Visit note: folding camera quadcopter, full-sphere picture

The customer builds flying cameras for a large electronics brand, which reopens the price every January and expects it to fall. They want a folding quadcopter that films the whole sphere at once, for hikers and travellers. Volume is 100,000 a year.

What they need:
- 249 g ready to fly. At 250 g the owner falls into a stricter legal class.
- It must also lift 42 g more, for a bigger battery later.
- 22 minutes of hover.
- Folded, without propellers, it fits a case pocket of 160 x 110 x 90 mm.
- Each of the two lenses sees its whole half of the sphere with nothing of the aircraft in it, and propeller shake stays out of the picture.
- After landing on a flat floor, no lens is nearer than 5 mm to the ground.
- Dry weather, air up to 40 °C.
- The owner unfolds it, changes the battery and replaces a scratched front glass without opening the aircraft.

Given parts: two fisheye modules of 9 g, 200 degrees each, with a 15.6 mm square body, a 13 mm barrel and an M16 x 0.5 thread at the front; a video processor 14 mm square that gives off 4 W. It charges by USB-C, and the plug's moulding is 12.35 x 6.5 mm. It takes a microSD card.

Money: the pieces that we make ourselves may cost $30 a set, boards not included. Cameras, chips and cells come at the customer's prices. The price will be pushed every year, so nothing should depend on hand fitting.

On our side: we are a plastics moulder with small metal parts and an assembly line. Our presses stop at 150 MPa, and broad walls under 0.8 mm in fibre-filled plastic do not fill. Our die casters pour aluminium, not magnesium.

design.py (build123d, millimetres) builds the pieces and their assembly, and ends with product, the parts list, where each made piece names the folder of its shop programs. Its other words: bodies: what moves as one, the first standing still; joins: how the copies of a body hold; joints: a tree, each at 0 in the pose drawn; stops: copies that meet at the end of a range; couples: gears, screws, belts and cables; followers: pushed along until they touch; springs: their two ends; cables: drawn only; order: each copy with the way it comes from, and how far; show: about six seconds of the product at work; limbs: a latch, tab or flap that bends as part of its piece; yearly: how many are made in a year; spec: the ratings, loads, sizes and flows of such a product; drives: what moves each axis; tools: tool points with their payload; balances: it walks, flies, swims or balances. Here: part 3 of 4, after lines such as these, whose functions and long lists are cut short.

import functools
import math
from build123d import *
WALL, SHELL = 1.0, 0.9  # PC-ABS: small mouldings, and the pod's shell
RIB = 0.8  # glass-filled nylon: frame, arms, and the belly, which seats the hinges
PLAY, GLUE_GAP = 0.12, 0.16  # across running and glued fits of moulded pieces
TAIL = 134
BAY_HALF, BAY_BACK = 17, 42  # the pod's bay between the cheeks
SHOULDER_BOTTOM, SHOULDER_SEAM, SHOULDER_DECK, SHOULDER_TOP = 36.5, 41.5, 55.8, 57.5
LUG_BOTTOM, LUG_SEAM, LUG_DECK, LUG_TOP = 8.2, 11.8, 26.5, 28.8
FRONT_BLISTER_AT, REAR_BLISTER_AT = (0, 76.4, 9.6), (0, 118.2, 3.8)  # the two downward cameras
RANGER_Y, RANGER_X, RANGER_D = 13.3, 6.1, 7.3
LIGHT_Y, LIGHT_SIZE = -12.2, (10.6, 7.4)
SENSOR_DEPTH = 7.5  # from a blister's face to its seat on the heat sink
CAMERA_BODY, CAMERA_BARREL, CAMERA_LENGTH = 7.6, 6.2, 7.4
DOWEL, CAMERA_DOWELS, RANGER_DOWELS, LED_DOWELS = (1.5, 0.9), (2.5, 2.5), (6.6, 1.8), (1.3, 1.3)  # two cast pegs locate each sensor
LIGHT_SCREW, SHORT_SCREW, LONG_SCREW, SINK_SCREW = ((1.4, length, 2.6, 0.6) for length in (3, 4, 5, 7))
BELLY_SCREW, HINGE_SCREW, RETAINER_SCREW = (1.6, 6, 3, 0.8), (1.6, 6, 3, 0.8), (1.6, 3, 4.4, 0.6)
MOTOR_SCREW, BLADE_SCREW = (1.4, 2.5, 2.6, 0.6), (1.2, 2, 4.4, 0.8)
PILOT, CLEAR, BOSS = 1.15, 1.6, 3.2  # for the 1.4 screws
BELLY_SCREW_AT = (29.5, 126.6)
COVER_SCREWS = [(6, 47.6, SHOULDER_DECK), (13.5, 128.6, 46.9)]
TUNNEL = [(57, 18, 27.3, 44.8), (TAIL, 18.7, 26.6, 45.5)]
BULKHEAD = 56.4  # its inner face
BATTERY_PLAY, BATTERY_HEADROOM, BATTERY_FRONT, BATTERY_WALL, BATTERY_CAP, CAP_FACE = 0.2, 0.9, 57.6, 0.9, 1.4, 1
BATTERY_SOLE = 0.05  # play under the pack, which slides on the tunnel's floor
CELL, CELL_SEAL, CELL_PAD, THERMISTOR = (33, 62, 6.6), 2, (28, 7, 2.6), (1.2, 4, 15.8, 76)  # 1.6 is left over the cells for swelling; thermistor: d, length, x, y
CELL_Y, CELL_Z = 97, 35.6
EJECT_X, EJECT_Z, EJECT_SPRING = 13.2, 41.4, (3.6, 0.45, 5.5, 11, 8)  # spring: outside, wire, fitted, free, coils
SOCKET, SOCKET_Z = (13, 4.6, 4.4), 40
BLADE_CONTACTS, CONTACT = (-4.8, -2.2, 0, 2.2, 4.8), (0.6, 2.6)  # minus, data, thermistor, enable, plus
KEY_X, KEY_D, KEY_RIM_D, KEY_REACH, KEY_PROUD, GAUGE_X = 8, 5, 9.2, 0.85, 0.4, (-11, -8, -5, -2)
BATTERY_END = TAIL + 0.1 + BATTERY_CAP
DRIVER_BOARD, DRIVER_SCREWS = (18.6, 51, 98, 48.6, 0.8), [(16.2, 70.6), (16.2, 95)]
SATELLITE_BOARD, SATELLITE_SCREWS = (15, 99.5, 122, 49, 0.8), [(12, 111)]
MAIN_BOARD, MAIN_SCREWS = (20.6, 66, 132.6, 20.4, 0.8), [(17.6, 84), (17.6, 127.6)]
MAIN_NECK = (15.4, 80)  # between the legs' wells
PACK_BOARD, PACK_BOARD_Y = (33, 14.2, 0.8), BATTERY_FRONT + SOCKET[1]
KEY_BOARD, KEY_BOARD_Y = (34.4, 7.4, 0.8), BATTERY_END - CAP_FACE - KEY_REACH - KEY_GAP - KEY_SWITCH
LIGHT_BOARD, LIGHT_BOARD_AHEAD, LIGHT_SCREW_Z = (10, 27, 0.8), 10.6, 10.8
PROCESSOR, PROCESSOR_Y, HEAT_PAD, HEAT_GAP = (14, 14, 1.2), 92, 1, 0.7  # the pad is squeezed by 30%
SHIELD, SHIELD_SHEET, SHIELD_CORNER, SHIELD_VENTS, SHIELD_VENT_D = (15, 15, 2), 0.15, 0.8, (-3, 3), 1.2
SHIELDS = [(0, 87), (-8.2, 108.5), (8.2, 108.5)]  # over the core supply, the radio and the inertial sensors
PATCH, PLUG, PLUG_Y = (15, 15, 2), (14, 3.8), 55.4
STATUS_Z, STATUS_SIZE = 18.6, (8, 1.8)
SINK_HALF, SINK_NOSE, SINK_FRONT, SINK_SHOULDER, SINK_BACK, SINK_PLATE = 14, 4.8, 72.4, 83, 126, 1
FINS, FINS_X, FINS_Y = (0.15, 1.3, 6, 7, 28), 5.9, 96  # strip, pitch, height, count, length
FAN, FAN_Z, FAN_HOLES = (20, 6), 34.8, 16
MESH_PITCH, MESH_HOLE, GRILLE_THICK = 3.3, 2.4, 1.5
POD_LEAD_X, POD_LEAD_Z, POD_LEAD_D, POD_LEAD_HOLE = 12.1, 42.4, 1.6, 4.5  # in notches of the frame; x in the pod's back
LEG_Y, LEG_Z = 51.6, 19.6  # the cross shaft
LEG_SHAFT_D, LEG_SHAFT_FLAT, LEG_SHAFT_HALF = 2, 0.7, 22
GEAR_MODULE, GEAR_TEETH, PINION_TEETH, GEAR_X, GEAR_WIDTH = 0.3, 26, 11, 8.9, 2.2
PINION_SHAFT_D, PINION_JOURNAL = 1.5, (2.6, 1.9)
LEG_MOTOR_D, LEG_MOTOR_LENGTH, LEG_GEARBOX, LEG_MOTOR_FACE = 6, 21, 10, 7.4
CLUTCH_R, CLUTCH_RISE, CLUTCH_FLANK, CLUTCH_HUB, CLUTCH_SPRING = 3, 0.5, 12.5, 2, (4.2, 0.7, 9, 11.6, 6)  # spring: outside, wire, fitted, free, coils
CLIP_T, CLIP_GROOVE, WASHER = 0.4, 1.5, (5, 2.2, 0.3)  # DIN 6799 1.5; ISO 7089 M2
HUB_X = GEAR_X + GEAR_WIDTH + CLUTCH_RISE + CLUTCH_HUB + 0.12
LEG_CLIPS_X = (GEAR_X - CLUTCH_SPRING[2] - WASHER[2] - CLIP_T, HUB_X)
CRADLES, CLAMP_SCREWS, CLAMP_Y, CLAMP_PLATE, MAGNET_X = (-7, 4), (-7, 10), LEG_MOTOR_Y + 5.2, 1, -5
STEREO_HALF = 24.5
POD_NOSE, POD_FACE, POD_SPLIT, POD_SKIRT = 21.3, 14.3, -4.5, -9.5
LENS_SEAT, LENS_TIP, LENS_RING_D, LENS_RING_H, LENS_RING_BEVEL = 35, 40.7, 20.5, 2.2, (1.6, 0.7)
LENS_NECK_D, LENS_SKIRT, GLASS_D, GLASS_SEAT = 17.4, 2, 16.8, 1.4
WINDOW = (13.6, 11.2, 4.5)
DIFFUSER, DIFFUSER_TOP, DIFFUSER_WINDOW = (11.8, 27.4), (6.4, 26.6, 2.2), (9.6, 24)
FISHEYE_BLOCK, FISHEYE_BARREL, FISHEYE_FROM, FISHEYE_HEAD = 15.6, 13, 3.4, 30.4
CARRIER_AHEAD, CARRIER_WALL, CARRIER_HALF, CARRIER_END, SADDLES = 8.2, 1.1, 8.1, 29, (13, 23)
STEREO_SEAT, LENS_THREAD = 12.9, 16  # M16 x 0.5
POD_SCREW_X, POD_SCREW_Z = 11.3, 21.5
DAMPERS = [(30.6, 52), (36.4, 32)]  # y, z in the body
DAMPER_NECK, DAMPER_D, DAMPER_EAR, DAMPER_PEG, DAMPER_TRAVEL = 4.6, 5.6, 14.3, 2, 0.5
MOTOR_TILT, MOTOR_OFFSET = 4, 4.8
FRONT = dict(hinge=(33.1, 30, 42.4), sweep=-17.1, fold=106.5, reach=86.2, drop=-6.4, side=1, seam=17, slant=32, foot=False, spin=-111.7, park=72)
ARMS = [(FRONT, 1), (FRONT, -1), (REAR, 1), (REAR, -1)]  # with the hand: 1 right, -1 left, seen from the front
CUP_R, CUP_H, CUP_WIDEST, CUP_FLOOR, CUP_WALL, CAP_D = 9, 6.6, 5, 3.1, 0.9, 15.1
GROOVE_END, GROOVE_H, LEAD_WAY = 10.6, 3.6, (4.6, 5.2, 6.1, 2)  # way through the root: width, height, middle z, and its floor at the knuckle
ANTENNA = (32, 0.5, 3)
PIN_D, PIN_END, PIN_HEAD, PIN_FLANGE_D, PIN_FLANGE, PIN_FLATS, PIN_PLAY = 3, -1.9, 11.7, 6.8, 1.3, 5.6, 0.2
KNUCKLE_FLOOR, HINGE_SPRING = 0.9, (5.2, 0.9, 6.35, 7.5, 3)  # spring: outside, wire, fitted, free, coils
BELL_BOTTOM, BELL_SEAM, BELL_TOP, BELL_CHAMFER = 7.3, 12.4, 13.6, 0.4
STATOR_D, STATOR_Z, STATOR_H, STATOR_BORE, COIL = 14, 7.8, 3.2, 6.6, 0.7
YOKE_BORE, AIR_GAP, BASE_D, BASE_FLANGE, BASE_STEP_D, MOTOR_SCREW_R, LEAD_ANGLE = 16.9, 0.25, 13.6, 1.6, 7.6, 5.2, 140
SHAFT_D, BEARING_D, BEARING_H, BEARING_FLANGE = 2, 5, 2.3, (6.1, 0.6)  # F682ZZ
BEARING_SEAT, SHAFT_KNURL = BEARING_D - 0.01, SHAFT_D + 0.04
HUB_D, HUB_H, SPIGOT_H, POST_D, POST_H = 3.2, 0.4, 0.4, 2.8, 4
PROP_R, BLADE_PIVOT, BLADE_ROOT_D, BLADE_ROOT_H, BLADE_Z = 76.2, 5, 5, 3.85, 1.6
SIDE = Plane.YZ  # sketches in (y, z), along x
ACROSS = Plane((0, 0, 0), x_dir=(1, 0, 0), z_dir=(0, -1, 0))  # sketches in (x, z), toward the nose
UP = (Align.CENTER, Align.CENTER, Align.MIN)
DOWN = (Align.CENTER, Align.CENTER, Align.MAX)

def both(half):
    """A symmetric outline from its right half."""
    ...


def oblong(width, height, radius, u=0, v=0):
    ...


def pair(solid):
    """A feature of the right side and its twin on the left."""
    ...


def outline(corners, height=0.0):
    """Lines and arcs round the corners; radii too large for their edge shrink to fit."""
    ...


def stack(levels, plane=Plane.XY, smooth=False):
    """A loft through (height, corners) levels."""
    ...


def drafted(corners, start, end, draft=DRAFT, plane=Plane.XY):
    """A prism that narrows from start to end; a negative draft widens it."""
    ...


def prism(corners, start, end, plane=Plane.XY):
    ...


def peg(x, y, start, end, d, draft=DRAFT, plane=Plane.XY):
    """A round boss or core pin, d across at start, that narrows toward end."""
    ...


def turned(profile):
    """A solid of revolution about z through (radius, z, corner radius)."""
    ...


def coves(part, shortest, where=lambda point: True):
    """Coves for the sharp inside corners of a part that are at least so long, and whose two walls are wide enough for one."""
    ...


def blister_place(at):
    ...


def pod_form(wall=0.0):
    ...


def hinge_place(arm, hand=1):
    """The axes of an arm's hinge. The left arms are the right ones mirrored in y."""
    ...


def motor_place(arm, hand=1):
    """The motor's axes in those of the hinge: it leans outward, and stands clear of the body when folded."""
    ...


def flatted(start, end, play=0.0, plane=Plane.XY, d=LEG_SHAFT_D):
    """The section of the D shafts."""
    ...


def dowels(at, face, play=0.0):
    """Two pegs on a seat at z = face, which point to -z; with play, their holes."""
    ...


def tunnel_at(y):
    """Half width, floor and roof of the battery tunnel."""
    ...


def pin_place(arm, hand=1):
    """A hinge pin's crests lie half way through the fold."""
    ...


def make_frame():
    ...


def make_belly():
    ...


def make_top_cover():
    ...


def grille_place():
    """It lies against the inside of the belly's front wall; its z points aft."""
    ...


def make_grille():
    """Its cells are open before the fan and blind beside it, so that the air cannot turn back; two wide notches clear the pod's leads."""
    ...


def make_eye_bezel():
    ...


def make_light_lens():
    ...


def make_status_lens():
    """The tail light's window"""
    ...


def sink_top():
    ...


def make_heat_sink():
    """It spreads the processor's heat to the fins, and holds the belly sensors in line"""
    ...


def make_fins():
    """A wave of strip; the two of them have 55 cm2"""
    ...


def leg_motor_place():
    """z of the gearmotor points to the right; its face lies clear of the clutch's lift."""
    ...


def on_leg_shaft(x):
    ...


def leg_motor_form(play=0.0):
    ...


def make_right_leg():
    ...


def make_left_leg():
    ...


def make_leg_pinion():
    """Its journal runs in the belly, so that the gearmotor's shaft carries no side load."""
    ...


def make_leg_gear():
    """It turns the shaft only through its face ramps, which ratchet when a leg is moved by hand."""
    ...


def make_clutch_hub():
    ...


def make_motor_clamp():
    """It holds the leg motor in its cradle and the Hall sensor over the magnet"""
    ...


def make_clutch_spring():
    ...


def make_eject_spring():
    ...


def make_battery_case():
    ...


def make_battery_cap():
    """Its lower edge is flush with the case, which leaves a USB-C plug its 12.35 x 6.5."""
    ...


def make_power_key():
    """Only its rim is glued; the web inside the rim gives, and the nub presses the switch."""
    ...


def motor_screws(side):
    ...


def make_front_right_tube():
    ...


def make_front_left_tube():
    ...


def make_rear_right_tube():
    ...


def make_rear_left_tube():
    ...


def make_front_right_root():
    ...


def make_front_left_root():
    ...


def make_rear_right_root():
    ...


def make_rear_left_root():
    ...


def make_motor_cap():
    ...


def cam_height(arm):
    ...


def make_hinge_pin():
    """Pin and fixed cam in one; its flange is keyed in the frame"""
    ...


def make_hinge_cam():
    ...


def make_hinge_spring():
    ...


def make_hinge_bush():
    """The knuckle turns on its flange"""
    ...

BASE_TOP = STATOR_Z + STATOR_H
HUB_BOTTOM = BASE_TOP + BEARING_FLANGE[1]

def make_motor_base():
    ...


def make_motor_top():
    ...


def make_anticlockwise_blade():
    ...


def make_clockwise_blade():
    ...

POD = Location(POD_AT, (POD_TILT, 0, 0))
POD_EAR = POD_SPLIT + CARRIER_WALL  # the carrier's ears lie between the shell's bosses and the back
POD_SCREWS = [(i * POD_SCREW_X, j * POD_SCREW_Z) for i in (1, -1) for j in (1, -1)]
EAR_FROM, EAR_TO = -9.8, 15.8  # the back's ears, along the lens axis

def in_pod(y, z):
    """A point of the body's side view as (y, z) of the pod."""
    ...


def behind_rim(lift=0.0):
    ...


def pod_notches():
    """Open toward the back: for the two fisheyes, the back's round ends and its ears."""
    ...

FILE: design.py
def make_pod_shell():
    with BuildPart() as shell:
        add(pod_form().cut(behind_rim()))
        add(pod_form(SHELL), mode=Mode.SUBTRACT)
        add([peg(x, z, POD_EAR, 10, BOSS, -0.6, ACROSS) & pod_form(SHELL / 2) for x, z in POD_SCREWS])
        add([peg(x, z, POD_EAR - 1, POD_EAR + 3.6, PILOT, 0, ACROSS) for x, z in POD_SCREWS], mode=Mode.SUBTRACT)
        add(pod_notches(), mode=Mode.SUBTRACT)
        with BuildSketch(ACROSS.offset(POD_NOSE - 1.2)):
            with GridLocations(1, 2 * STEREO_HALF, 1, 2):
                RectangleRounded(*WINDOW)
        extrude(amount=2, mode=Mode.SUBTRACT)
        with BuildSketch(ACROSS.offset(POD_FACE - 1.5)):
            RectangleRounded(*DIFFUSER_WINDOW, 1.5)
        extrude(amount=2, mode=Mode.SUBTRACT)
    return shell.part

def pod_back_form(wall=0.0):
    """Behind the split: a hump over the sensors and a round end behind each lens."""
    hump = drafted(oblong(18.6 - 2 * wall, 55.4, 0), POD_SPLIT + 1, POD_SKIRT + 0.2 + wall, 3, ACROSS)
    ends = [stack([(ahead, oblong(2 * half, 8.6 - 2 * wall - (POD_SPLIT - ahead) * 0.06, 0, 0, way * (LENS_SEAT - 4.5))) for ahead, half in ((POD_SPLIT + 1, 14), (-14, 14))], ACROSS)
            & peg(0, 0, -40, 40, 24 - 2 * wall, 0) for way in (1, -1)]
    return hump.fuse(*ends)


def damper_pegs():
    return [side for y, z in DAMPERS for side in pair(peg(*in_pod(y, z), DAMPER_EAR - 0.4, BAY_HALF + 1.6, DAMPER_PEG + 0.04, 0.55, SIDE))]


def make_pod_back():
    """It closes the pod and hangs it on the dampers."""
    with BuildPart() as back:
        add(pod_back_form() & prism(oblong(60, 90, 0), POD_SPLIT, -20, ACROSS))
        add(prism(both([(11.2, -28, 0), (12.7, -24, 1), (12.7, 24, 1), (11.2, 28, 0)]), POD_SPLIT, POD_SPLIT - WALL, ACROSS))
        (y0, _), (y1, z1) = (in_pod(y, z) for y, z in DAMPERS)
        ear = [(-POD_SPLIT, EAR_FROM, 0), (y1 + 2.6, z1 - 2.4, 2.4), (y1 + 2.6, z1 + 1.8, 2.4), (y0 + 2.8, z1 + 8, 6), (y0 + 2.4, EAR_TO - 0.6, 2.4), (-POD_SPLIT, EAR_TO, 0)]
        plate = [(DAMPER_EAR - 1.2, -POD_SPLIT - 1, 0), (DAMPER_EAR, -POD_SPLIT - 1, 0), (DAMPER_EAR, 22, 0), (DAMPER_EAR - 0.95, 22, 0)]
        add(pair(prism(ear, 12, 16, SIDE) & prism(plate, -15, 25)) + pair(prism(oblong(2, EAR_TO - EAR_FROM - 0.4, 0, 12.8, (EAR_TO + EAR_FROM) / 2), POD_SPLIT, POD_SPLIT - WALL, ACROSS)))
        add(pod_back_form(RIB), mode=Mode.SUBTRACT)
        add(coves(back.part, 10))
        add([peg(0, 0, way * 30, way * 40, LENS_NECK_D + 0.3, 0) for way in (1, -1)], mode=Mode.SUBTRACT)
        add(damper_pegs())
        with BuildSketch(ACROSS.offset(POD_SPLIT + 1)):
            with Locations(POD_SCREWS):
                Circle(CLEAR / 2)
            with GridLocations(2 * POD_LEAD_HOLE, 1, 2, 1):
                SlotOverall(8, 2, 90)  # the camera leads' plugs pass here
        extrude(amount=-7, mode=Mode.SUBTRACT)
    return back.part


def carrier_windows():
    """The channel's walls are cut down between the saddles."""
    spans = [(1.4 - SADDLES[0], SADDLES[0] - 1.4), (SADDLES[0] + 1.4, POD_SCREW_Z - 2.6), (2.6 - POD_SCREW_Z, -SADDLES[0] - 1.4)]
    return [prism([(6, z0 - 0.2, 0), (6, z1 + 0.2, 0), (3.4 - CARRIER_AHEAD, z1 - 0.3, 1.5), (3.4 - CARRIER_AHEAD, z0 + 0.3, 1.5)], -12, 12, SIDE) for z0, z1 in spans]


def stereo_hollows(grown=0.0):
    return [drafted(oblong(CAMERA_BODY - 2 + grown, CAMERA_BODY - 2 + grown, 1, 0, way * STEREO_HALF), CARRIER_AHEAD - 2.4, STEREO_SEAT - CARRIER_WALL + grown, 3.5, ACROSS) for way in (1, -1)]


def make_carrier():
    """One casting holds all four cameras in calibration"""
    front, outer, end = CARRIER_AHEAD + CARRIER_WALL, CARRIER_HALF + CARRIER_WALL, POD_SCREW_Z + 3
    with BuildPart() as carrier:
        add(prism([(outer + 0.1, -POD_SPLIT, 0), (-outer - 0.1, -POD_SPLIT, 0), (0.3 - outer, -front, 2.4), (outer - 0.3, -front, 2.4)], -end, end))
        add(prism([(-POD_SPLIT + 1, -end, 0), (-POD_SPLIT + 1, end, 0), (-front - 1, end - 0.25, 0), (-front - 1, 0.25 - end, 0)], -20, 20, SIDE), mode=Mode.INTERSECT)
        with BuildSketch(ACROSS.offset(CARRIER_AHEAD)):
            RectangleRounded(CAMERA_BODY + 2, 2 * CARRIER_END, 2)
        extrude(amount=CARRIER_WALL)
        with BuildSketch(ACROSS.offset(POD_SPLIT)):
            with GridLocations(1, 2 * POD_SCREW_Z, 1, 2):
                SlotCenterToCenter(2 * POD_SCREW_X, 3.4)
        extrude(amount=CARRIER_WALL)
        bays = [(-SADDLES[0] + 0.7, SADDLES[0] - 0.7), (SADDLES[0] + 0.7, SADDLES[1] - 0.7), (-SADDLES[1] + 0.7, -SADDLES[0] - 0.7)]
        add([drafted(oblong(2 * CARRIER_HALF + 0.3, z1 - z0 + 0.4, 0.8, 0, (z0 + z1) / 2), POD_SPLIT - 0.5, CARRIER_AHEAD, 1.6, ACROSS) for z0, z1 in bays], mode=Mode.SUBTRACT)
        seat = FISHEYE_BARREL / 2 + 0.08
        add(prism([(seat, -seat, seat), (seat + 0.4, 6, 0), (-seat - 0.4, 6, 0), (-seat, -seat, seat)], -40, 40).fuse(peg(0, 0, -40, 40, 2 * seat, 0)), mode=Mode.SUBTRACT)
        add([peg(0, way * LIGHT_SCREW_Z, front - 0.2, LIGHT_BOARD_AHEAD, BOSS + 0.4, 3, ACROSS) for way in (1, -1)])
        add([drafted(oblong(CAMERA_BODY + 0.4, CAMERA_BODY + 0.4, 1, 0, way * STEREO_HALF), front - 0.2, STEREO_SEAT, 3, ACROSS) for way in (1, -1)])
        add([Pos(0, 0, way * STEREO_HALF) * Rot(-90, 0, 0) * dowel for way in (1, -1) for dowel in dowels(CAMERA_DOWELS, -STEREO_SEAT)])
        add(carrier_windows() + stereo_hollows(), mode=Mode.SUBTRACT)
        add(pair(drafted(oblong(2.4, 2 * FISHEYE_FROM - 0.1, 0, CARRIER_HALF - 0.4), CARRIER_AHEAD + 0.2, CARRIER_AHEAD - 2.4, 2, ACROSS)))  # the fisheyes seat on these
        with BuildSketch(ACROSS.offset(POD_SPLIT - 1)):
            with Locations(POD_SCREWS):
                Circle(CLEAR / 2)
        extrude(amount=2.4, mode=Mode.SUBTRACT)
        with BuildSketch(ACROSS.offset(CARRIER_AHEAD - 0.5)):
            with GridLocations(1, 2 * LIGHT_SCREW_Z, 1, 2):
                Circle(0.625)
            RectangleRounded(12, 15, 2)  # the pod's gyro lies here, and the light's leads pass
            with GridLocations(1, SADDLES[0] + POD_SCREW_Z - 0.8, 1, 2):
                RectangleRounded(10, 5, 1.5)
        extrude(amount=4, mode=Mode.SUBTRACT)
    return carrier.part


def make_diffuser():
    with BuildPart() as diffuser:
        add(stack([(POD_FACE, oblong(*DIFFUSER, 1)), (POD_FACE + 1, oblong(DIFFUSER[0] - 0.1, DIFFUSER[1] - 0.1, 1)), (POD_FACE + DIFFUSER_TOP[2], oblong(*DIFFUSER_TOP[:2], 1))], ACROSS))
        add(prism(oblong(DIFFUSER_WINDOW[0] - 0.1, DIFFUSER_WINDOW[1] - 0.1, 1.5), POD_FACE - WALL, POD_FACE, ACROSS))
        add(stack([(ahead, oblong(width, DIFFUSER_WINDOW[1] - 2.8, 0.6)) for ahead, width in ((POD_FACE - 1.5, 6.8), (POD_FACE + 0.8, 5.4))], ACROSS), mode=Mode.SUBTRACT)
    return diffuser.part


def make_stereo_bezel():
    with BuildPart() as bezel:
        with BuildSketch():
            RectangleRounded(WINDOW[0] - GLUE_GAP, WINDOW[1] - GLUE_GAP, WINDOW[2])
        extrude(amount=1.9)
        add(stack([(-0.01, oblong(WINDOW[0] - 1.6, WINDOW[1] - 1.6, WINDOW[2] - 0.8)), (0.6, oblong(WINDOW[0] - 2.2, WINDOW[1] - 2.2, WINDOW[2] - 1))]), mode=Mode.SUBTRACT)
        Cylinder(CAMERA_BARREL / 2 + 0.25, 4, mode=Mode.SUBTRACT)
    return bezel.part


def make_lens_ring():
    """It carries the replaceable outer lens on a shoulder above the thread, and screws onto the fisheye's neck."""
    with BuildPart() as ring:
        with BuildSketch(Plane.XZ):
            Polygon((LENS_THREAD / 2, -LENS_SKIRT), (LENS_NECK_D / 2, -LENS_SKIRT), (LENS_NECK_D / 2, 0), (LENS_RING_D / 2, 0),
                    (LENS_RING_D / 2, LENS_RING_H - LENS_RING_BEVEL[1]), (LENS_RING_D / 2 - LENS_RING_BEVEL[0], LENS_RING_H),
                    (GLASS_D / 2, LENS_RING_H), (GLASS_D / 2, GLASS_SEAT), (LENS_THREAD / 2, GLASS_SEAT), align=None)
        revolve()
    return ring.part


def make_damper():
    """Along z from the pod's ear, where it grips the peg, to the inside of the cheek, where it stands clear of it."""
    ear, cheek, neck, rim = DAMPER_EAR, BAY_HALF + 0.15, DAMPER_NECK / 2, DAMPER_D / 2
    tight, wide = DAMPER_PEG / 2, DAMPER_PEG / 2 + DAMPER_TRAVEL
    with BuildPart() as damper:
        with BuildSketch(Plane.XZ):
            Polygon((tight, ear), (tight + 0.9, ear), (tight + 0.9, ear + 0.6), (neck, ear + 1.5), (neck, cheek - 0.8), (rim, cheek - 0.6), (rim, cheek - 0.05), (neck, cheek - 0.05),
                    (neck, cheek + 0.95), (rim, cheek + 0.95), (neck, cheek + 1.9), (wide, cheek + 1.9), (wide, ear + 1.7), (tight, ear + 0.9), align=None)
        revolve()
    return damper.part


# ---------------------------------------------------------------- boards

def board_outline(board):
    """Corners about the board's middle."""
    half, front, back = board[:3]
    if board is MAIN_BOARD:
        middle = (front + back) / 2
        return both([(MAIN_NECK[0], front - middle, 1.5), (MAIN_NECK[0], MAIN_NECK[1] - middle, 1), (half, MAIN_NECK[1] - middle, 1.5), (half, back - middle, 1.5)])
    return oblong(2 * half, back - front, 1.5)


def board_place(board):
    return Pos(0, (board[1] + board[2]) / 2, board[3])


def board_holes(board, screws):
    return [(way * x, y - (board[1] + board[2]) / 2) for x, y in screws for way in (1, -1)]


def bare_board(corners, thickness, holes=()):
    with BuildPart() as board:
        extrude(Face(outline(corners)), amount=thickness, dir=(0, 0, 1))
        if holes:
            with Locations(holes):
                Cylinder(CLEAR / 2, 3 * thickness, mode=Mode.SUBTRACT)
    return board.part


def make_main_board():
    return bare_board(board_outline(MAIN_BOARD), MAIN_BOARD[4], board_holes(MAIN_BOARD, MAIN_SCREWS))


def make_driver_board():
    return bare_board(board_outline(DRIVER_BOARD), DRIVER_BOARD[4], board_holes(DRIVER_BOARD, DRIVER_SCREWS))


def make_satellite_board():
    return bare_board(board_outline(SATELLITE_BOARD), SATELLITE_BOARD[4], board_holes(SATELLITE_BOARD, SATELLITE_SCREWS))


def make_light_board():
    return bare_board(oblong(*LIGHT_BOARD[:2], 1.5), LIGHT_BOARD[2], [(0, way * LIGHT_SCREW_Z) for way in (1, -1)])


def make_pack_board():
    return bare_board(oblong(*PACK_BOARD[:2], 1.5), PACK_BOARD[2])


def make_key_board():
    return bare_board(oblong(*KEY_BOARD[:2], 1), KEY_BOARD[2])


def make_shield_can():
    """Four flanges are folded down from its lid, with open corners."""
    width, length, height = SHIELD
    t = SHIELD_SHEET
    with BuildPart() as can:
        for plane, across, run in ((Plane.XZ, width, length), (Plane.YZ, length, width)):
            u = [(across / 2, 0, 0), (across / 2, height, 2 * t), (-across / 2, height, 2 * t), (-across / 2, 0, 0), (t - across / 2, 0, 0), (t - across / 2, height - t, t), (across / 2 - t, height - t, t), (across / 2 - t, 0, 0)]
            add(prism(u, SHIELD_CORNER - run / 2, run / 2 - SHIELD_CORNER, plane))
        with Locations([(x, 0) for x in SHIELD_VENTS]):
            Cylinder(SHIELD_VENT_D / 2, 3 * height, mode=Mode.SUBTRACT)
    return can.part


# ---------------------------------------------------------------- bought parts

def make_screw(d, length, head, high):
    """A thin-head screw with a hexalobular socket, drawn as a hexagon."""
    with BuildPart() as screw:
        Cylinder(head / 2, high, align=UP)
        fillet(screw.edges().group_by(Axis.Z)[-1], high * 0.4)
        Cylinder(d / 2, length, align=DOWN)
        chamfer(screw.edges().group_by(Axis.Z)[0], 0.2)
        with BuildSketch(Plane.XY.offset(high)):
            RegularPolygon(d * 0.45, 6)
        extrude(amount=-high * 0.8, mode=Mode.SUBTRACT)
    return screw.part


def make_sleeve(outside, bore, start, end):
    with BuildPart() as sleeve:
        with Locations((0, 0, start)):
            Cylinder(outside / 2, end - start, align=UP)
            Cylinder(bore / 2, end - start, align=UP, mode=Mode.SUBTRACT)
    return sleeve.part


def make_block(width, length, height, radius=0.4):
    with BuildPart() as block:
        with BuildSketch():
            RectangleRounded(width, length, radius)
        extrude(amount=height)
    return block.part


def make_stator_core():
    """Nine teeth of 0.2 laminations"""
    with BuildPart() as core:
        with BuildSketch(Plane.XY.offset(STATOR_Z)):
            Circle(STATOR_D / 2)
            Circle(STATOR_D / 2 - 0.6, mode=Mode.SUBTRACT)
            with PolarLocations(STATOR_D / 2, 9, 20):
                Rectangle(2, 0.9, mode=Mode.SUBTRACT)
            with PolarLocations(STATOR_D / 2 - 1.7, 9):
                Rectangle(2.8, 1.2)
            Circle(STATOR_BORE / 2 + 0.8)
            Circle(STATOR_BORE / 2, mode=Mode.SUBTRACT)
        extrude(amount=STATOR_H)
    return core.part


def make_stator_winding():
    """Nine coils, their links, and the tail to which the three leads are soldered"""
    radial = Plane.YZ.offset(STATOR_BORE / 2 + 0.85)
    with BuildPart() as winding:
        coil = prism(oblong(1.25 + 2 * COIL, STATOR_H + 2 * COIL, COIL + 0.2, 0, STATOR_Z + STATOR_H / 2), 0, 2.1, radial).cut(prism(oblong(1.25, STATOR_H + 0.02, 0, 0, STATOR_Z + STATOR_H / 2), -1, 3, radial))
        add([Rot(0, 0, 40 * k) * coil for k in range(9)])
        add(peg(0, 0, STATOR_Z - COIL - 0.4, STATOR_Z - COIL + 0.2, 10.4, 0).cut(peg(0, 0, 0, 9, 9, 0)))
        add(prism(oblong(1.2, 2.2, 0.5, 5.5, 0), CUP_FLOOR + 0.3, STATOR_Z - COIL + 0.2))
    return winding.part


def make_magnet_ring():
    """A steel yoke with twelve magnets."""
    with BuildPart() as ring:
        with BuildSketch(Plane.XY.offset(BELL_BOTTOM + 0.3)):
            Circle(YOKE_BORE / 2 + 0.1)
            Circle(STATOR_D / 2 + AIR_GAP, mode=Mode.SUBTRACT)
            with PolarLocations(YOKE_BORE / 2, 12):
                Rectangle(4, 0.7, mode=Mode.SUBTRACT)
        extrude(amount=STATOR_H + 0.5)
        add(turned([(YOKE_BORE / 2, BELL_BOTTOM, 0), (CUP_R, BELL_BOTTOM, 0.15), (CUP_R, BELL_SEAM, 0), (YOKE_BORE / 2, BELL_SEAM, 0)]))
    return ring.part


def make_bearing_outer():
    """z = 0 under the flange."""
    flange, thick = BEARING_FLANGE
    with BuildPart() as ring:
        Cylinder(flange / 2, thick, align=UP)
        Cylinder(BEARING_D / 2, BEARING_H - thick, align=DOWN)
        chamfer(ring.edges().group_by(Axis.Z)[0], 0.1)
        Cylinder(HUB_D / 2 - 0.1, 3 * BEARING_H, mode=Mode.SUBTRACT)
        with Locations((0, 0, thick - 0.1)):
            Cylinder(BEARING_D / 2 - 0.35, 1, align=UP, mode=Mode.SUBTRACT)  # the shield lies a little low
    return ring.part


CLIP_Z = CUP_FLOOR - BEARING_FLANGE[1]


def make_motor_shaft():
    """The straight knurl that holds it in the hub is drawn as a plain band"""
    with BuildPart() as shaft:
        with Locations((0, 0, CLIP_Z - 1.1)):
            Cylinder(SHAFT_D / 2, BELL_TOP - CLIP_Z + 1.1, align=UP)
        chamfer(shaft.edges().filter_by(GeomType.CIRCLE), 0.2)
        add(peg(0, 0, HUB_BOTTOM + 0.2, BELL_TOP - 0.3, SHAFT_KNURL, 0))
        add(peg(0, 0, CLIP_Z - CLIP_T - 0.05, CLIP_Z, 3, 0).cut(peg(0, 0, 0, 4, 1.5, 0)), mode=Mode.SUBTRACT)
    return shaft.part


def make_e_clip():
    with BuildPart() as clip:
        with BuildSketch():
            Circle(2)
            Circle(0.75, mode=Mode.SUBTRACT)
            with Locations((1.5, 0)):
                Rectangle(3, 1.28, mode=Mode.SUBTRACT)
        extrude(amount=CLIP_T)
    return clip.part


def make_camera():
    """It looks along -z."""
    r = CAMERA_BARREL / 2
    with BuildPart() as camera:
        add(turned([(0, 0.15, 0), (0.7, 0.25, 0), (1.2, 0.6, 0), (1.7, 0.3, 0), (1.8, 0, 0), (r - 0.7, 0, 0), (r - 0.7, 0.2, 0), (r - 0.3, 0.2, 0), (r, 0.5, 0), (r, CAMERA_LENGTH - 2, 0), (0, CAMERA_LENGTH - 2, 0)]))
        add(prism(oblong(CAMERA_BODY, CAMERA_BODY, 0.6), CAMERA_LENGTH - 3, CAMERA_LENGTH))
        add(dowels(CAMERA_DOWELS, CAMERA_LENGTH, 0.05), mode=Mode.SUBTRACT)
    return camera.part


def make_fisheye():
    neck, barrel, top = LENS_NECK_D / 2, FISHEYE_BARREL / 2, LENS_SEAT + 1.3
    with BuildPart() as fisheye:
        add(prism(oblong(FISHEYE_BLOCK, FISHEYE_BLOCK, 1.5), FISHEYE_FROM, SADDLES[0] - 1.4))
        add(turned([(0, 8, 0), (barrel, 8, 0), (barrel, FISHEYE_HEAD - 1, 0), (neck, FISHEYE_HEAD + 0.6, 0), (neck, LENS_SEAT - LENS_SKIRT, 0), (LENS_THREAD / 2, LENS_SEAT - LENS_SKIRT, 0), (LENS_THREAD / 2, top, 0), (6.4, top, 0),
                    (6.2, top + 0.9, 0), (4.6, top + 1.3, 0), (4.4, top + 0.7, 0), (2.8, top + 0.7, 0), (2.2, top + 1.4, 3), (0, top + 1.8, 0)]))
    return fisheye.part


def make_outer_lens():
    r, top = GLASS_D / 2 - 0.04, LENS_TIP - LENS_SEAT
    with BuildPart() as lens:
        with BuildSketch(Plane.XZ):
            with BuildLine():
                Polyline((r - 0.8, GLASS_SEAT), (r, GLASS_SEAT), (r, LENS_RING_H))
                TangentArc((0, top), (r, LENS_RING_H), tangent=(1, 0))
                Line((0, top), (0, top - 1.2))
                TangentArc((0, top - 1.2), (r - 0.8, GLASS_SEAT), tangent=(1, 0))
            make_face()
        revolve()
    return lens.part


def make_ranger():
    with BuildPart() as ranger:
        add(prism(oblong(2 * RANGER_X + 5, 7, 1), SENSOR_DEPTH - 3.4, SENSOR_DEPTH))
        with GridLocations(2 * RANGER_X, 1, 2, 1):
            with Locations((0, 0, 0.15)):
                Cylinder(RANGER_D / 2, SENSOR_DEPTH - 3, align=UP)
        fillet(ranger.edges().group_by(Axis.Z)[0], 0.4)
        add(dowels(RANGER_DOWELS, SENSOR_DEPTH, 0.05), mode=Mode.SUBTRACT)
    return ranger.part


def make_landing_led():
    with BuildPart() as led:
        add(prism(oblong(5, 5, 0.8), SENSOR_DEPTH - 3.8, SENSOR_DEPTH))
        with Locations((0, 0, SENSOR_DEPTH - 3.8)):
            Sphere(1.4)
        add(dowels(LED_DOWELS, SENSOR_DEPTH, 0.05), mode=Mode.SUBTRACT)
    return led.part


def make_fan_frame():
    size, deep = FAN
    with BuildPart() as frame:
        with BuildSketch():
            RectangleRounded(size, size, 2)
            Circle(size / 2 - 0.6, mode=Mode.SUBTRACT)
            with GridLocations(FAN_HOLES, FAN_HOLES, 2, 2):
                Circle(PILOT / 2, mode=Mode.SUBTRACT)
        extrude(amount=deep)
        with BuildSketch(Plane.XY.offset(deep - 0.8)):
            Circle(4.5)
            with PolarLocations(size / 4 - 0.2, 3, 90):
                Rectangle(size / 2 - 0.2, 1)
        extrude(amount=0.8)
        with Locations((0, 0, 1.6)):
            Cylinder(3, deep - 2, align=UP)
    return frame.part


def make_fan_impeller():
    size, deep = FAN
    with BuildPart() as impeller:
        add(peg(0, 0, 0.5, deep - 1.1, 8.6, 0))
        vane = prism([(-1.9, 0.9, 0), (-1.4, 0.9, 0), (1.9, deep - 1.4, 0), (1.4, deep - 1.4, 0)], 3.4, size / 2 - 1.2, SIDE)
        add([Rot(0, 0, 360 / 7 * k) * vane for k in range(7)])
        add(peg(0, 0, 1.55, deep, 6.1, 0), mode=Mode.SUBTRACT)
    return impeller.part


def make_battery_plug():
    with BuildPart() as plug:
        add(prism(oblong(*PLUG, 0.3, 0, PLUG_Y), SOCKET_Z - 2.6, DRIVER_BOARD[3]))
        add(pair(prism(oblong(2, RIB + 0.25, 0, PLUG[0] / 2, BULKHEAD - RIB / 2 - 0.08), SOCKET_Z - 3, DRIVER_BOARD[3] - 2)), mode=Mode.SUBTRACT)  # grooves for the bulkhead
        add([prism(oblong(*CONTACT, 0, x, SOCKET_Z), -PLUG_Y, -BATTERY_FRONT - 3.2, ACROSS) for x in BLADE_CONTACTS])
    return plug.part


def make_battery_socket():
    with BuildPart() as socket:
        add(prism(oblong(SOCKET[0], SOCKET[2], 0.4, 0, SOCKET_Z), -BATTERY_FRONT, -BATTERY_FRONT - SOCKET[1], ACROSS))
        add([prism(oblong(CONTACT[0] + 0.08, CONTACT[1] + 0.6, 0, x, SOCKET_Z), -PLUG_Y, -BATTERY_FRONT - 3.8, ACROSS) for x in BLADE_CONTACTS], mode=Mode.SUBTRACT)
    return socket.part


def make_cell():
    width, length, thick = CELL
    with BuildPart() as cell:
        with BuildSketch(ACROSS):
            with Locations((0, thick / 2)):
                RectangleRounded(width, thick, 2.6)
        extrude(amount=length / 2, both=True)
        add(prism(oblong(width - 6, 0.6, 0, 0, thick / 2), length / 2 - 1, length / 2 + CELL_SEAL, ACROSS))  # the sealed end with the tabs
    return cell.part


def make_leg_motor():
    with BuildPart() as motor:
        add(leg_motor_form())
        Cylinder(PINION_SHAFT_D / 2 + 0.03, 3, align=DOWN, mode=Mode.SUBTRACT)
    return motor.part


def make_leg_motor_shaft():
    with BuildPart() as shaft:
        Cylinder(PINION_SHAFT_D / 2, 3, align=DOWN)
        add(flatted(0, GEAR_X + GEAR_WIDTH - LEG_MOTOR_FACE, d=PINION_SHAFT_D))
    return shaft.part


def make_leg_shaft():
    with BuildPart() as shaft:
        Cylinder(LEG_SHAFT_D / 2, 2 * LEG_SHAFT_HALF)
        chamfer(shaft.edges().filter_by(GeomType.CIRCLE), 0.2)
        add(flatted(-30, 30), mode=Mode.INTERSECT)
        for start in (LEG_CLIPS_X[0], LEG_CLIPS_X[1] - 0.05):
            add(peg(0, 0, start, start + CLIP_T + 0.05, 3, 0).cut(peg(0, 0, -30, 30, CLIP_GROOVE, 0)), mode=Mode.SUBTRACT)
    return shaft.part


def make_thermistor():
    with BuildPart() as bead:
        Cylinder(THERMISTOR[0] / 2, THERMISTOR[1])
        fillet(bead.edges().filter_by(GeomType.CIRCLE), 0.4)
    return bead.part


# ---------------------------------------------------------------- where things stand

FLIP = Rot(180, 0, 0)
HINGES = [hinge_place(arm, hand) for arm, hand in ARMS]
MOTORS = [hinge_place(arm, hand) * motor_place(arm, hand) for arm, hand in ARMS]
STATORS = [motor * Rot(0, 0, hand * arm["side"] * LEAD_ANGLE) for motor, (arm, hand) in zip(MOTORS, ARMS)]
ROTORS = [motor * Rot(0, 0, hand * arm["spin"]) for motor, (arm, hand) in zip(MOTORS, ARMS)]
RUNS = [-hand * arm["side"] for arm, hand in ARMS]  # 1: anticlockwise from above
PIVOTS = [[rotor * Rot(0, 0, turn) * Pos(BLADE_PIVOT, 0, BELL_TOP) for turn in (0, 180)] for rotor in ROTORS]
BEARINGS = [motor * place for motor in MOTORS for place in (Pos(0, 0, CUP_FLOOR) * FLIP, Pos(0, 0, BASE_TOP))]
ANTENNAS = [motor * Pos(FRONT["seam"] - FRONT["reach"] + ANTENNA[0] / 2, hand * (MOTOR_OFFSET + LEAD_WAY[0] / 2 - 0.07), LEAD_WAY[2] - ANTENNA[2] / 2 - 0.3) * Rot(0, 0, hand * 0.6) for motor, hand in zip(MOTORS, (1, -1))]
ENDS = [POD, POD * Rot(0, 180, 0)]  # the pod's upper and lower end
FORWARD = [POD * Pos(0, 0, way * STEREO_HALF) * Rot(-90, 0, 0) for way in (1, -1)]  # z points aft
BLISTERS = [blister_place(FRONT_BLISTER_AT), blister_place(REAR_BLISTER_AT)]
GRILLE = grille_place()
AFT = Rot(-90, 0, 0)
CELL_FLOOR = Pos(0, CELL_Y, tunnel_at(CELL_Y)[1] + BATTERY_SOLE + BATTERY_WALL + 0.02) * Rot(math.degrees(math.atan2(TUNNEL[1][2] - TUNNEL[0][2], TAIL - TUNNEL[0][0])), 0, 0)
MAIN_TOP, DRIVER_TOP = MAIN_BOARD[3] + MAIN_BOARD[4], DRIVER_BOARD[3] + DRIVER_BOARD[4]
SATELLITE_TOP = SATELLITE_BOARD[3] + SATELLITE_BOARD[4]
LIGHT_PLACE = POD * Pos(0, -LIGHT_BOARD_AHEAD, 0) * Rot(90, 0, 0)
PACK_PLACE, KEY_PLACE = Pos(0, PACK_BOARD_Y + PACK_BOARD[2], CELL_Z) * Rot(90, 0, 0), Pos(0, KEY_BOARD_Y - KEY_BOARD[2], CELL_Z) * AFT
FINS_Z, FINS_WIDE = sink_top() - SINK_PLATE - FINS[2], (FINS[3] - 1) * FINS[1]


def twice(points):
    return [(way * x, *rest) for x, *rest in points for way in (1, -1)]


SHORT_SCREWS = {
    "driver": [Pos(x, y, DRIVER_TOP) for x, y in twice(DRIVER_SCREWS)],
    "satellite": [Pos(x, y, SATELLITE_TOP) for x, y in twice(SATELLITE_SCREWS)],
    "cover": [Pos(x, y, z - RIB * 1.05) * FLIP for x, y, z in twice(COVER_SCREWS[:1])],
}
LONG_SCREWS = {
    "fan": [GRILLE * Pos(way * FAN_HOLES / 2, -FAN_HOLES / 2) * FLIP for way in (1, -1)],
    "pod": [POD * Pos(x, WALL - POD_SPLIT, z) * AFT for x, z in POD_SCREWS],
    "tail": [Pos(x, y, tunnel_at(y)[2]) * FLIP for x, y, _ in twice(COVER_SCREWS[1:])],
    "clamp": [Pos(x, CLAMP_Y, LEG_Z + LEG_MOTOR_D / 2 + CLAMP_PLATE) for x in CLAMP_SCREWS],
}

if __name__ == "__main__":
    pin, cam, spring, bush, cap = make_hinge_pin(), make_hinge_cam(), make_hinge_spring(), make_hinge_bush(), make_motor_cap()
    base, top, core, winding, magnets = make_motor_base(), make_motor_top(), make_stator_core(), make_stator_winding(), make_magnet_ring()
    shaft, clip, outer = make_motor_shaft(), make_e_clip(), make_bearing_outer()
    inner = make_sleeve(HUB_D - 0.3, SHAFT_D, BEARING_FLANGE[1] - BEARING_H, BEARING_FLANGE[1])
    anticlockwise, clockwise, antenna = make_anticlockwise_blade(), make_clockwise_blade(), make_block(*ANTENNA, 0.1)
    fisheye, ring, lens, camera, bezel, eye, damper = make_fisheye(), make_lens_ring(), make_outer_lens(), make_camera(), make_stereo_bezel(), make_eye_bezel(), make_damper()
    can, cell, thermistor, fins = make_shield_can(), make_cell(), make_thermistor(), make_fins()
    short, long, belly_screw, hinge_screw = make_screw(*SHORT_SCREW), make_screw(*LONG_SCREW), make_screw(*BELLY_SCREW), make_screw(*HINGE_SCREW)
    retainer, motor_screw, blade_screw, sink_screw = make_screw(*RETAINER_SCREW), make_screw(*MOTOR_SCREW), make_screw(*BLADE_SCREW), make_screw(*SINK_SCREW)
    light_screw = make_screw(*LIGHT_SCREW)
    assembly = Compound(children=[
        Location() * make_frame(),  # Frame-1
        Location() * make_belly(),  # Belly shell-1
        Location() * make_top_cover(),  # Top cover-1
        GRILLE * make_grille(),  # Grille-1
        GRILLE * Pos(0, 0, GRILLE_THICK) * make_fan_frame(),  # Fan frame-1
        GRILLE * Pos(0, 0, GRILLE_THICK) * make_fan_impeller(),  # Fan impeller-1
        Pos(0, TAIL - 2.5, STATUS_Z) * AFT * make_status_lens(),  # Status lens-1
        HINGES[0] * make_front_right_root(),  # Front right root-1
        HINGES[1] * make_front_left_root(),  # Front left root-1
        HINGES[2] * make_rear_right_root(),  # Rear right root-1
        HINGES[3] * make_rear_left_root(),  # Rear left root-1
        MOTORS[0] * make_front_right_tube(),  # Front right tube-1
        MOTORS[1] * make_front_left_tube(),  # Front left tube-1
        MOTORS[2] * make_rear_right_tube(),  # Rear right tube-1
        MOTORS[3] * make_rear_left_tube(),  # Rear left tube-1
        *[place * antenna for place in ANTENNAS],  # Antenna
        *[pin_place(arm, hand) * pin for arm, hand in ARMS],  # Hinge pin
        *[hinge * Pos(0, 0, cam_height(arm)) * cam for hinge, (arm, _) in zip(HINGES, ARMS)],  # Hinge cam
        *[hinge * Pos(0, 0, KNUCKLE_FLOOR) * spring for hinge in HINGES],  # Hinge spring
        *[hinge * bush for hinge in HINGES],  # Hinge bush

        *[hinge * Pos(0, 0, SHOULDER_BOTTOM + 1 - FRONT["hinge"][2]) * FLIP * hinge_screw for hinge in HINGES[:2]],  # Hinge screw
        *[hinge * Pos(0, 0, PIN_END) * FLIP * retainer for hinge in HINGES[2:]],  # Retainer screw
        *[motor * cap for motor in MOTORS],  # Motor cap
        *[stator * base for stator in STATORS],  # Motor base
        *[stator * core for stator in STATORS],  # Stator core
        *[stator * winding for stator in STATORS],  # Stator winding
        *[place * outer for place in BEARINGS],  # Bearing outer ring
        *[place * inner for place in BEARINGS],  # Bearing inner ring
        *[rotor * top for rotor in ROTORS],  # Motor top
        *[rotor * magnets for rotor in ROTORS],  # Magnet ring
        *[rotor * shaft for rotor in ROTORS],  # Motor shaft
        *[rotor * Pos(0, 0, CLIP_Z - CLIP_T) * clip for rotor in ROTORS],  # Shaft clip
        *[stator * Pos(x, y, CUP_FLOOR - CUP_WALL) * FLIP * motor_screw for stator in STATORS for x, y in motor_screws(0)],  # Motor screw
        *[pivot * Pos(0, 0, 0.03) * anticlockwise for pivots, run in zip(PIVOTS, RUNS) if run > 0 for pivot in pivots],  # Anticlockwise blade
        *[pivot * Pos(0, 0, 0.03) * clockwise for pivots, run in zip(PIVOTS, RUNS) if run < 0 for pivot in pivots],  # Clockwise blade
        *[pivot * Pos(0, 0, POST_H) * blade_screw for pivots in PIVOTS for pivot in pivots],  # Blade screw
        POD * make_pod_shell(),  # Pod shell-1
        POD * make_pod_back(),  # Pod back-1
        POD * make_carrier(),  # Optical carrier-1
        POD * make_diffuser(),  # Diffuser-1
        LIGHT_PLACE * make_light_board(),  # Light board-1
        *[LIGHT_PLACE * Pos(0, way * LIGHT_SCREW_Z, LIGHT_BOARD[2]) * light_screw for way in (1, -1)],  # Light screw
        *[end * fisheye for end in ENDS],  # Fisheye module
        *[end * Pos(0, 0, LENS_SEAT) * ring for end in ENDS],  # Lens ring
        *[end * Pos(0, 0, LENS_SEAT) * lens for end in ENDS],  # Outer lens
        *[place * Pos(0, 0, -STEREO_SEAT - CAMERA_LENGTH) * camera for place in FORWARD],  # Vision camera
        *[place * Pos(0, 0, 0.2 - POD_NOSE) * bezel for place in FORWARD],  # Stereo bezel
        *[Pos(0, y, z) * Rot(0, way * 90, 0) * damper for y, z in DAMPERS for way in (1, -1)],  # Damper
        *[place * Pos(0, 0, SENSOR_DEPTH - CAMERA_LENGTH) * camera for place in BLISTERS],  # Vision camera
        *[place * eye for place in BLISTERS],  # Eye bezel
        BLISTERS[0] * Pos(0, RANGER_Y) * make_ranger(),  # Infrared ranger-1
        BLISTERS[1] * Pos(0, LIGHT_Y) * make_landing_led(),  # Landing light-1
        BLISTERS[1] * Pos(0, LIGHT_Y) * make_light_lens(),  # Landing light lens-1
        Location() * make_heat_sink(),  # Heat sink-1
        *[Pos(x, FINS_Y, FINS_Z) * fins for x in (FINS_X, -FINS_X - FINS_WIDE)],  # Fins
        board_place(MAIN_BOARD) * make_main_board(),  # Main board-1
        Pos(0, PROCESSOR_Y, MAIN_BOARD[3] - PROCESSOR[2]) * make_block(*PROCESSOR),  # Processor-1
        Pos(0, PROCESSOR_Y, sink_top() + HEAT_GAP - HEAT_PAD) * make_block(*PROCESSOR[:2], HEAT_PAD),  # Thermal pad-1
        *[Pos(x, y, MAIN_TOP) * can for x, y in SHIELDS],  # Shield can
        board_place(DRIVER_BOARD) * make_driver_board(),  # Driver board-1
        Location() * make_battery_plug(),  # Battery plug-1
        board_place(SATELLITE_BOARD) * make_satellite_board(),  # Satellite board-1
        Pos(0, SATELLITE_SCREWS[0][1], SATELLITE_TOP) * make_block(*PATCH, 1.5),  # Patch antenna-1
        Pos(0, LEG_Y, LEG_Z) * make_right_leg(),  # Right leg-1
        Pos(0, LEG_Y, LEG_Z) * make_left_leg(),  # Left leg-1
        on_leg_shaft(0) * make_leg_shaft(),  # Leg shaft-1
        on_leg_shaft(GEAR_X) * make_leg_gear(),  # Leg gear-1
        on_leg_shaft(HUB_X) * Rot(0, 180, 0) * make_clutch_hub(),  # Clutch hub-1
        on_leg_shaft(GEAR_X - CLUTCH_SPRING[2]) * make_clutch_spring(),  # Clutch spring-1
        on_leg_shaft(LEG_CLIPS_X[0] + CLIP_T) * make_sleeve(*WASHER[:2], 0, WASHER[2]),  # Clutch washer-1
        *[on_leg_shaft(x) * Rot(0, 0, -90) * clip for x in LEG_CLIPS_X],  # Shaft clip
        on_leg_shaft(MAGNET_X) * make_sleeve(4, LEG_SHAFT_D + 0.04, -1, 1),  # Leg magnet-1
        Pos(MAGNET_X, LEG_Y + 0.4, LEG_Z + LEG_MOTOR_D / 2 - 0.8) * make_block(3, 3, 0.8),  # Hall sensor-1
        leg_motor_place() * make_leg_motor(),  # Leg motor-1
        leg_motor_place() * make_leg_motor_shaft(),  # Leg motor shaft-1
        leg_motor_place() * Pos(0, 0, GEAR_X - LEG_MOTOR_FACE) * make_leg_pinion(),  # Leg pinion-1
        Location() * make_motor_clamp(),  # Motor clamp-1
        Location() * make_battery_case(),  # Battery case-1
        Location() * make_battery_cap(),  # Battery cap-1
        Location() * make_battery_socket(),  # Battery socket-1
        *[CELL_FLOOR * Pos(0, 0, k * CELL[2]) * cell for k in range(2)],  # Cell
        Pos(0, KEY_BOARD_Y - KEY_BOARD[2], CELL_Z) * Rot(90, 0, 0) * make_block(*CELL_PAD, 1),  # Cell pad-1
        *[CELL_FLOOR * Pos(way * THERMISTOR[2], THERMISTOR[3] - CELL_Y, CELL[2]) * AFT * thermistor for way in (1, -1)],  # Cell thermistor
        Pos(EJECT_X, BATTERY_FRONT - EJECT_SPRING[2], EJECT_Z) * AFT * make_eject_spring(),  # Eject spring-1
        KEY_PLACE * make_key_board(),  # Key board-1
        PACK_PLACE * make_pack_board(),  # Pack board-1
        Pos(KEY_X, BATTERY_END - CAP_FACE, CELL_Z) * AFT * make_power_key(),  # Power key-1
        *[place * short for places in SHORT_SCREWS.values() for place in places],  # Short screw
        *[place * long for places in LONG_SCREWS.values() for place in places],  # Long screw
        *[Pos(x, y, sink_top() - SINK_PLATE) * FLIP * sink_screw for x, y in twice(MAIN_SCREWS)],  # Sink screw
        *[Pos(x, y, LUG_BOTTOM + 1) * FLIP * belly_screw for x, y in twice([BELLY_SCREW_AT])],  # Belly screw
    ])


# ---------------------------------------------------------------- the product

def at(place, x=0.0, y=0.0, z=0.0):
    return [round(v, 3) for v in (place * Pos(x, y, z)).position]


def toward(place, x=0.0, y=0.0, z=1.0):
    return [round(v, 5) for v in (place * Pos(x, y, z)).position - place.position]


def copies(name, *numbers):
    return [f"{name}-{n}" for n in numbers]


def screws(use):
    name, table = ("Short screw", SHORT_SCREWS) if use in SHORT_SCREWS else ("Long screw", LONG_SCREWS)
    uses = [key for key, places in table.items() for _ in places]
    return copies(name, *(n + 1 for n, key in enumerate(uses) if key == use))


def made(name, material, finish, **more):
    return {name: {"folder": name.lower().replace(" ", "_"), "material": material, "finish": finish, **more}}


def bought(name, what, material, finish, grams, **more):
    return {name: {"bought": what, "material": material, "finish": finish, "grams": grams, **more}}


def thread(d, pitch, start, end, male=False):
    return {"male": male, "d": d, "pitch": pitch, "from": list(start), "to": list(end)}


def bought_screw(name, size, pitch, finish, grams):
    d, length, head, _ = size
    what = f"thread-forming screw {d} x {length}" if pitch < 0 else f"machine screw M{d} x {length} with locking patch"
    return bought(name, f"{what}, thin head {head}, hexalobular", "stainless steel 304", finish, grams, threads=[thread(d, pitch, (0, 0, 0), (0, 0, -length), True)])


def put(names, source=None, travel=20, **more):
    return {"put": [names] if isinstance(names, str) else names, **({"from": source, "travel": travel} if source else {}), **more}


def group(name, *steps):
    return {"group": name, "steps": list(steps)}


GREY, BLACK, DARK = "#e2e3e5 plastic", "black plastic", "#323335 plastic"
CORNERS = ["front right", "front left", "rear right", "rear left"]
MOTOR = "frameless brushless outrunner 1403, 9 slots, 12 poles, 2400 KV, 0.4 ohm, 7.2 V, 5.6 A"
BEARING, GEARMOTOR, COOLER = "flanged ball bearing F682ZZ, 2 x 5 x 2.3", "geared DC motor 6 x 21, steel planetary 700:1, 3.3 V 0.2 A, 37 rpm idle, rated 0.025, peak 0.06, stall 0.08 N m", "axial fan with brushless motor, 20 x 20 x 6, 5 V 0.4 W"
TOP, BOTTOM, REARWARD, RIGHT, LEFT = [0, 0, 1], [0, 0, -1], [0, 1, 0], [1, 0, 0], [-1, 0, 0]
POD_AFT, POD_AHEAD = toward(POD, 0, 1, 0), toward(POD, 0, -1, 0)

pieces = {
    **made("Frame", "PA6-GF30", GREY), **made("Belly shell", "PA6-GF30", GREY), **made("Top cover", "PA6", GREY),
    **made("Grille", "PC-ABS", BLACK), **made("Status lens", "PC", "clear"), **made("Landing light lens", "PC", "clear"),
    **{name: entry for corner in CORNERS for part in ("root", "tube") for name, entry in made(f"{corner.capitalize()} {part}", "PA6-GF30", GREY).items()},
    **made("Hinge pin", "stainless steel 420", "stainless steel", threads=[thread(1.6, 0.35, (0, 0, PIN_END), (0, 0, PIN_END + 3.8))]),
    **made("Hinge cam", "stainless steel 420", "stainless steel"), **made("Hinge spring", "spring steel", "steel"), **made("Hinge bush", "acetal (POM)", "grey plastic"),
    **made("Motor cap", "PC-ABS", GREY),
    **made("Motor base", "aluminium 6061-T6", "black anodised", threads=[thread(1.4, 0.3, (x, y, CUP_FLOOR), (x, y, CUP_FLOOR + BASE_FLANGE)) for x, y in motor_screws(0)]),
    **made("Motor top", "aluminium 6061-T6", "black anodised", threads=[thread(1.2, 0.25, (x, 0, BELL_TOP + POST_H), (x, 0, BELL_SEAM - SPIGOT_H)) for x in (BLADE_PIVOT, -BLADE_PIVOT)]),
    **made("Anticlockwise blade", "PA6-GF30", DARK), **made("Clockwise blade", "PA6-GF30", DARK),
    **made("Pod shell", "PC-ABS", GREY), **made("Pod back", "PA6-GF30", "#55575a plastic"), **made("Diffuser", "PC", "#ff8040 plastic"),
    **made("Optical carrier", "aluminium A380", "aluminium"),
    **made("Lens ring", "aluminium 6061-T6", "black anodised", threads=[thread(LENS_THREAD, 0.5, (0, 0, -LENS_SKIRT), (0, 0, GLASS_SEAT))]),
    **made("Stereo bezel", "PC-ABS", BLACK), **made("Eye bezel", "PC-ABS", BLACK), **made("Damper", "silicone", "black rubber"),
    **made("Heat sink", "aluminium A380", "aluminium"), **made("Fins", "aluminium 1050-H14", "aluminium"), **made("Shield can", "nickel silver", "nickel"),
    **{name: entry for board in ("Main", "Driver", "Satellite", "Light", "Pack", "Key") for name, entry in made(f"{board} board", "FR4", BLACK).items()},
    **made("Right leg", "PA6-GF30", GREY), **made("Left leg", "PA6-GF30", GREY),
    **{name: entry for part in ("Leg gear", "Leg pinion", "Clutch hub") for name, entry in made(part, "stainless steel 420", "stainless steel").items()},
    **made("Clutch spring", "spring steel", "steel"), **made("Eject spring", "spring steel", "steel"), **made("Motor clamp", "PA6-GF30", BLACK),
    **made("Battery case", "PC-ABS V0", GREY), **made("Battery cap", "PC-ABS V0", GREY), **made("Power key", "rubber EPDM", "grey rubber"),
    **bought("Stator core", MOTOR, "electrical steel M270-35A", "steel", 1.5), **bought("Stator winding", MOTOR, "copper", "copper", 1.2),
    **bought("Magnet ring", MOTOR, "steel and neodymium", "stainless steel", 2.5),
    **bought("Bearing outer ring", BEARING, "bearing steel 100Cr6", "steel", 0.16), **bought("Bearing inner ring", BEARING, "bearing steel 100Cr6", "steel", 0.06),
    **bought("Motor shaft", "hardened and ground motor shaft 2 x 12.2 with knurled end and clip groove", "stainless steel 420", "stainless steel", 0.29),
    "Shaft clip": {"bought": "DIN6799 1.5"}, "Clutch washer": {"bought": "ISO7089 M2"},
    **bought("Antenna", "dipole antenna 2.4 and 5.8 GHz, 32 x 3.4, with coaxial lead", "FR4", BLACK, 0.15),
    **bought("Fisheye module", "fisheye camera module, 1/1.28 inch, f/2.2, 200 degrees, 3.3 V 0.8 W", "glass and aluminium", BLACK, 9, threads=[thread(LENS_THREAD, 0.5, (0, 0, LENS_SEAT + 1.3), (0, 0, LENS_SEAT - LENS_SKIRT), True)]),
    **bought("Outer lens", "coated glass meniscus 16.7 x 4.3", "glass", "#16301f glass", 0.7),
    **bought("Vision camera", "global-shutter camera module 7.6 x 7.6, 3.3 V 0.15 W", "glass and plastic", "#38383e plastic", 0.4),
    **bought("Infrared ranger", "infrared time-of-flight ranger, two windows, 3.3 V 0.2 W", "glass and plastic", "#161c30 plastic", 0.8),
    **bought("Landing light", "white LED module 5 x 5, 3.3 V 1 W, with its driver", "ceramic", "#e6dc6e plastic", 0.2),
    **bought("Fan frame", COOLER, "PBT", BLACK, 1.2), **bought("Fan impeller", COOLER, "PBT", BLACK, 0.6),
    **bought("Processor", "8K video processor with stacked memory, BGA 14 x 14, 0.8 V 4 W", "silicon and epoxy", BLACK, 0.5),
    **bought("Thermal pad", "self-adhesive soft thermal pad 14 x 14 x 1, 6 W/mK", "silicone", "#7fa0c8 rubber", 0.6),
    **bought("Patch antenna", "ceramic GNSS patch antenna 15 x 15 x 2", "ceramic", "#d8c8a8 plastic", 1.7),
    **bought("Battery plug", "blade battery connector, 5 poles, 30 A, plug", "LCP and gold-plated copper alloy", BLACK, 0.9),
    **bought("Battery socket", "blade battery connector, 5 poles, 30 A, socket", "LCP and gold-plated copper alloy", BLACK, 0.5),
    **bought("Cell", "lithium-ion pouch cell 663362, 3.6 V, 2.36 Ah, 30 A", "lithium cell", "aluminium", 27.5),
    **bought("Cell pad", "self-adhesive foam pad 28 x 7 x 2.6", "polyurethane foam", "black rubber", 0.08),
    **bought("Cell thermistor", "NTC thermistor bead 10k on leads", "epoxy", BLACK, 0.02),
    **bought("Leg motor", GEARMOTOR, "steel", "steel", 1.8), **bought("Leg motor shaft", GEARMOTOR, "steel", "steel", 0.09),
    **bought("Leg shaft", "hardened and ground D shaft 2 x 44 with two grooves for DIN 6799 1.5", "stainless steel 420", "stainless steel", 1),
    **bought("Leg magnet", "diametric ring magnet 4 x 2 x 2", "neodymium", "nickel", 0.14), **bought("Hall sensor", "Hall angle sensor on a flexible lead, 3.3 V", "epoxy", BLACK, 0.03),
    **bought_screw("Short screw", SHORT_SCREW, -0.45, "blackened steel", 0.06), **bought_screw("Long screw", LONG_SCREW, -0.45, "blackened steel", 0.07),
    **bought_screw("Belly screw", BELLY_SCREW, -0.5, "stainless steel", 0.11), **bought_screw("Hinge screw", HINGE_SCREW, 0.35, "stainless steel", 0.11),
    **bought_screw("Retainer screw", RETAINER_SCREW, 0.35, "stainless steel", 0.1), **bought_screw("Motor screw", MOTOR_SCREW, 0.3, "blackened steel", 0.05),
    **bought_screw("Light screw", LIGHT_SCREW, -0.45, "blackened steel", 0.05), **bought_screw("Blade screw", BLADE_SCREW, 0.25, "blackened steel", 0.09), **bought_screw("Sink screw", SINK_SCREW, -0.45, "blackened steel", 0.09),
}

bodies = {
    "body": ["Frame-1"],  # the pod is counted with it, though it floats a millimetre or two on its dampers
    "legs": ["Right leg-1", "Left leg-1", "Leg shaft-1", "Clutch hub-1", "Clutch spring-1", "Clutch washer-1", "Shaft clip-5", "Shaft clip-6", "Leg magnet-1"],
    "leg gear": ["Leg gear-1"],
    "leg pinion": ["Leg motor shaft-1", "Leg pinion-1"],
    "fan": ["Fan impeller-1"],
    "battery": ["Battery case-1", "Battery cap-1", "Battery socket-1", "Cell-1", "Cell-2", "Cell pad-1", "Cell thermistor-1", "Cell thermistor-2", "Pack board-1", "Key board-1", "Power key-1"],  # the key's middle gives 0.45 when pressed
}
joins = [
    ["Grille-1", "Belly shell-1", "glue"], ["Status lens-1", "Frame-1", "glue"], ["Landing light lens-1", "Belly shell-1", "glue"], ["Diffuser-1", "Pod shell-1", "glue"],
    *([f"Eye bezel-{n}", "Belly shell-1", "glue"] for n in (1, 2)), *([f"Stereo bezel-{n}", "Pod shell-1", "glue"] for n in (1, 2)),
    *([name, "Optical carrier-1", "glue"] for name in copies("Fisheye module", 1, 2) + copies("Vision camera", 1, 2)),
    *([f"Outer lens-{n}", f"Lens ring-{n}", "glue"] for n in (1, 2)),
    *([f"Damper-{n}", "Pod back-1", "press"] for n in (1, 2, 3, 4)), *([f"Fins-{n}", "Heat sink-1", "glue"] for n in (1, 2)), ["Eject spring-1", "Frame-1", "glue"],
    *([name, "Heat sink-1", "glue"] for name in ("Vision camera-3", "Vision camera-4", "Infrared ranger-1", "Landing light-1")),
    ["Thermal pad-1", "Processor-1", "glue"], ["Cell pad-1", "Key board-1", "glue"],  # both are self-adhesive
    ["Processor-1", "Main board-1", "solder"], *([can, "Main board-1", "solder"] for can in copies("Shield can", 1, 2, 3)), ["Battery plug-1", "Driver board-1", "solder"], ["Patch antenna-1", "Satellite board-1", "solder"],
    ["Right leg-1", "Leg shaft-1", "glue"], ["Left leg-1", "Leg shaft-1", "glue"], ["Leg pinion-1", "Leg motor shaft-1", "glue"], ["Leg magnet-1", "Leg shaft-1", "glue"],
    ["Battery cap-1", "Battery case-1", "weld"],  # by ultrasound, on a flat face without an energy director
    ["Cell-1", "Battery case-1", "glue"], ["Cell-2", "Cell-1", "glue"],  # double-sided tape
    ["Hall sensor-1", "Motor clamp-1", "glue"], ["Battery socket-1", "Battery case-1", "glue"], ["Key board-1", "Battery cap-1", "glue"], ["Power key-1", "Battery cap-1", "glue"],
    ["Battery socket-1", "Pack board-1", "solder"], *([f"Cell thermistor-{n}", "Cell-1", "glue"] for n in (1, 2)),
]
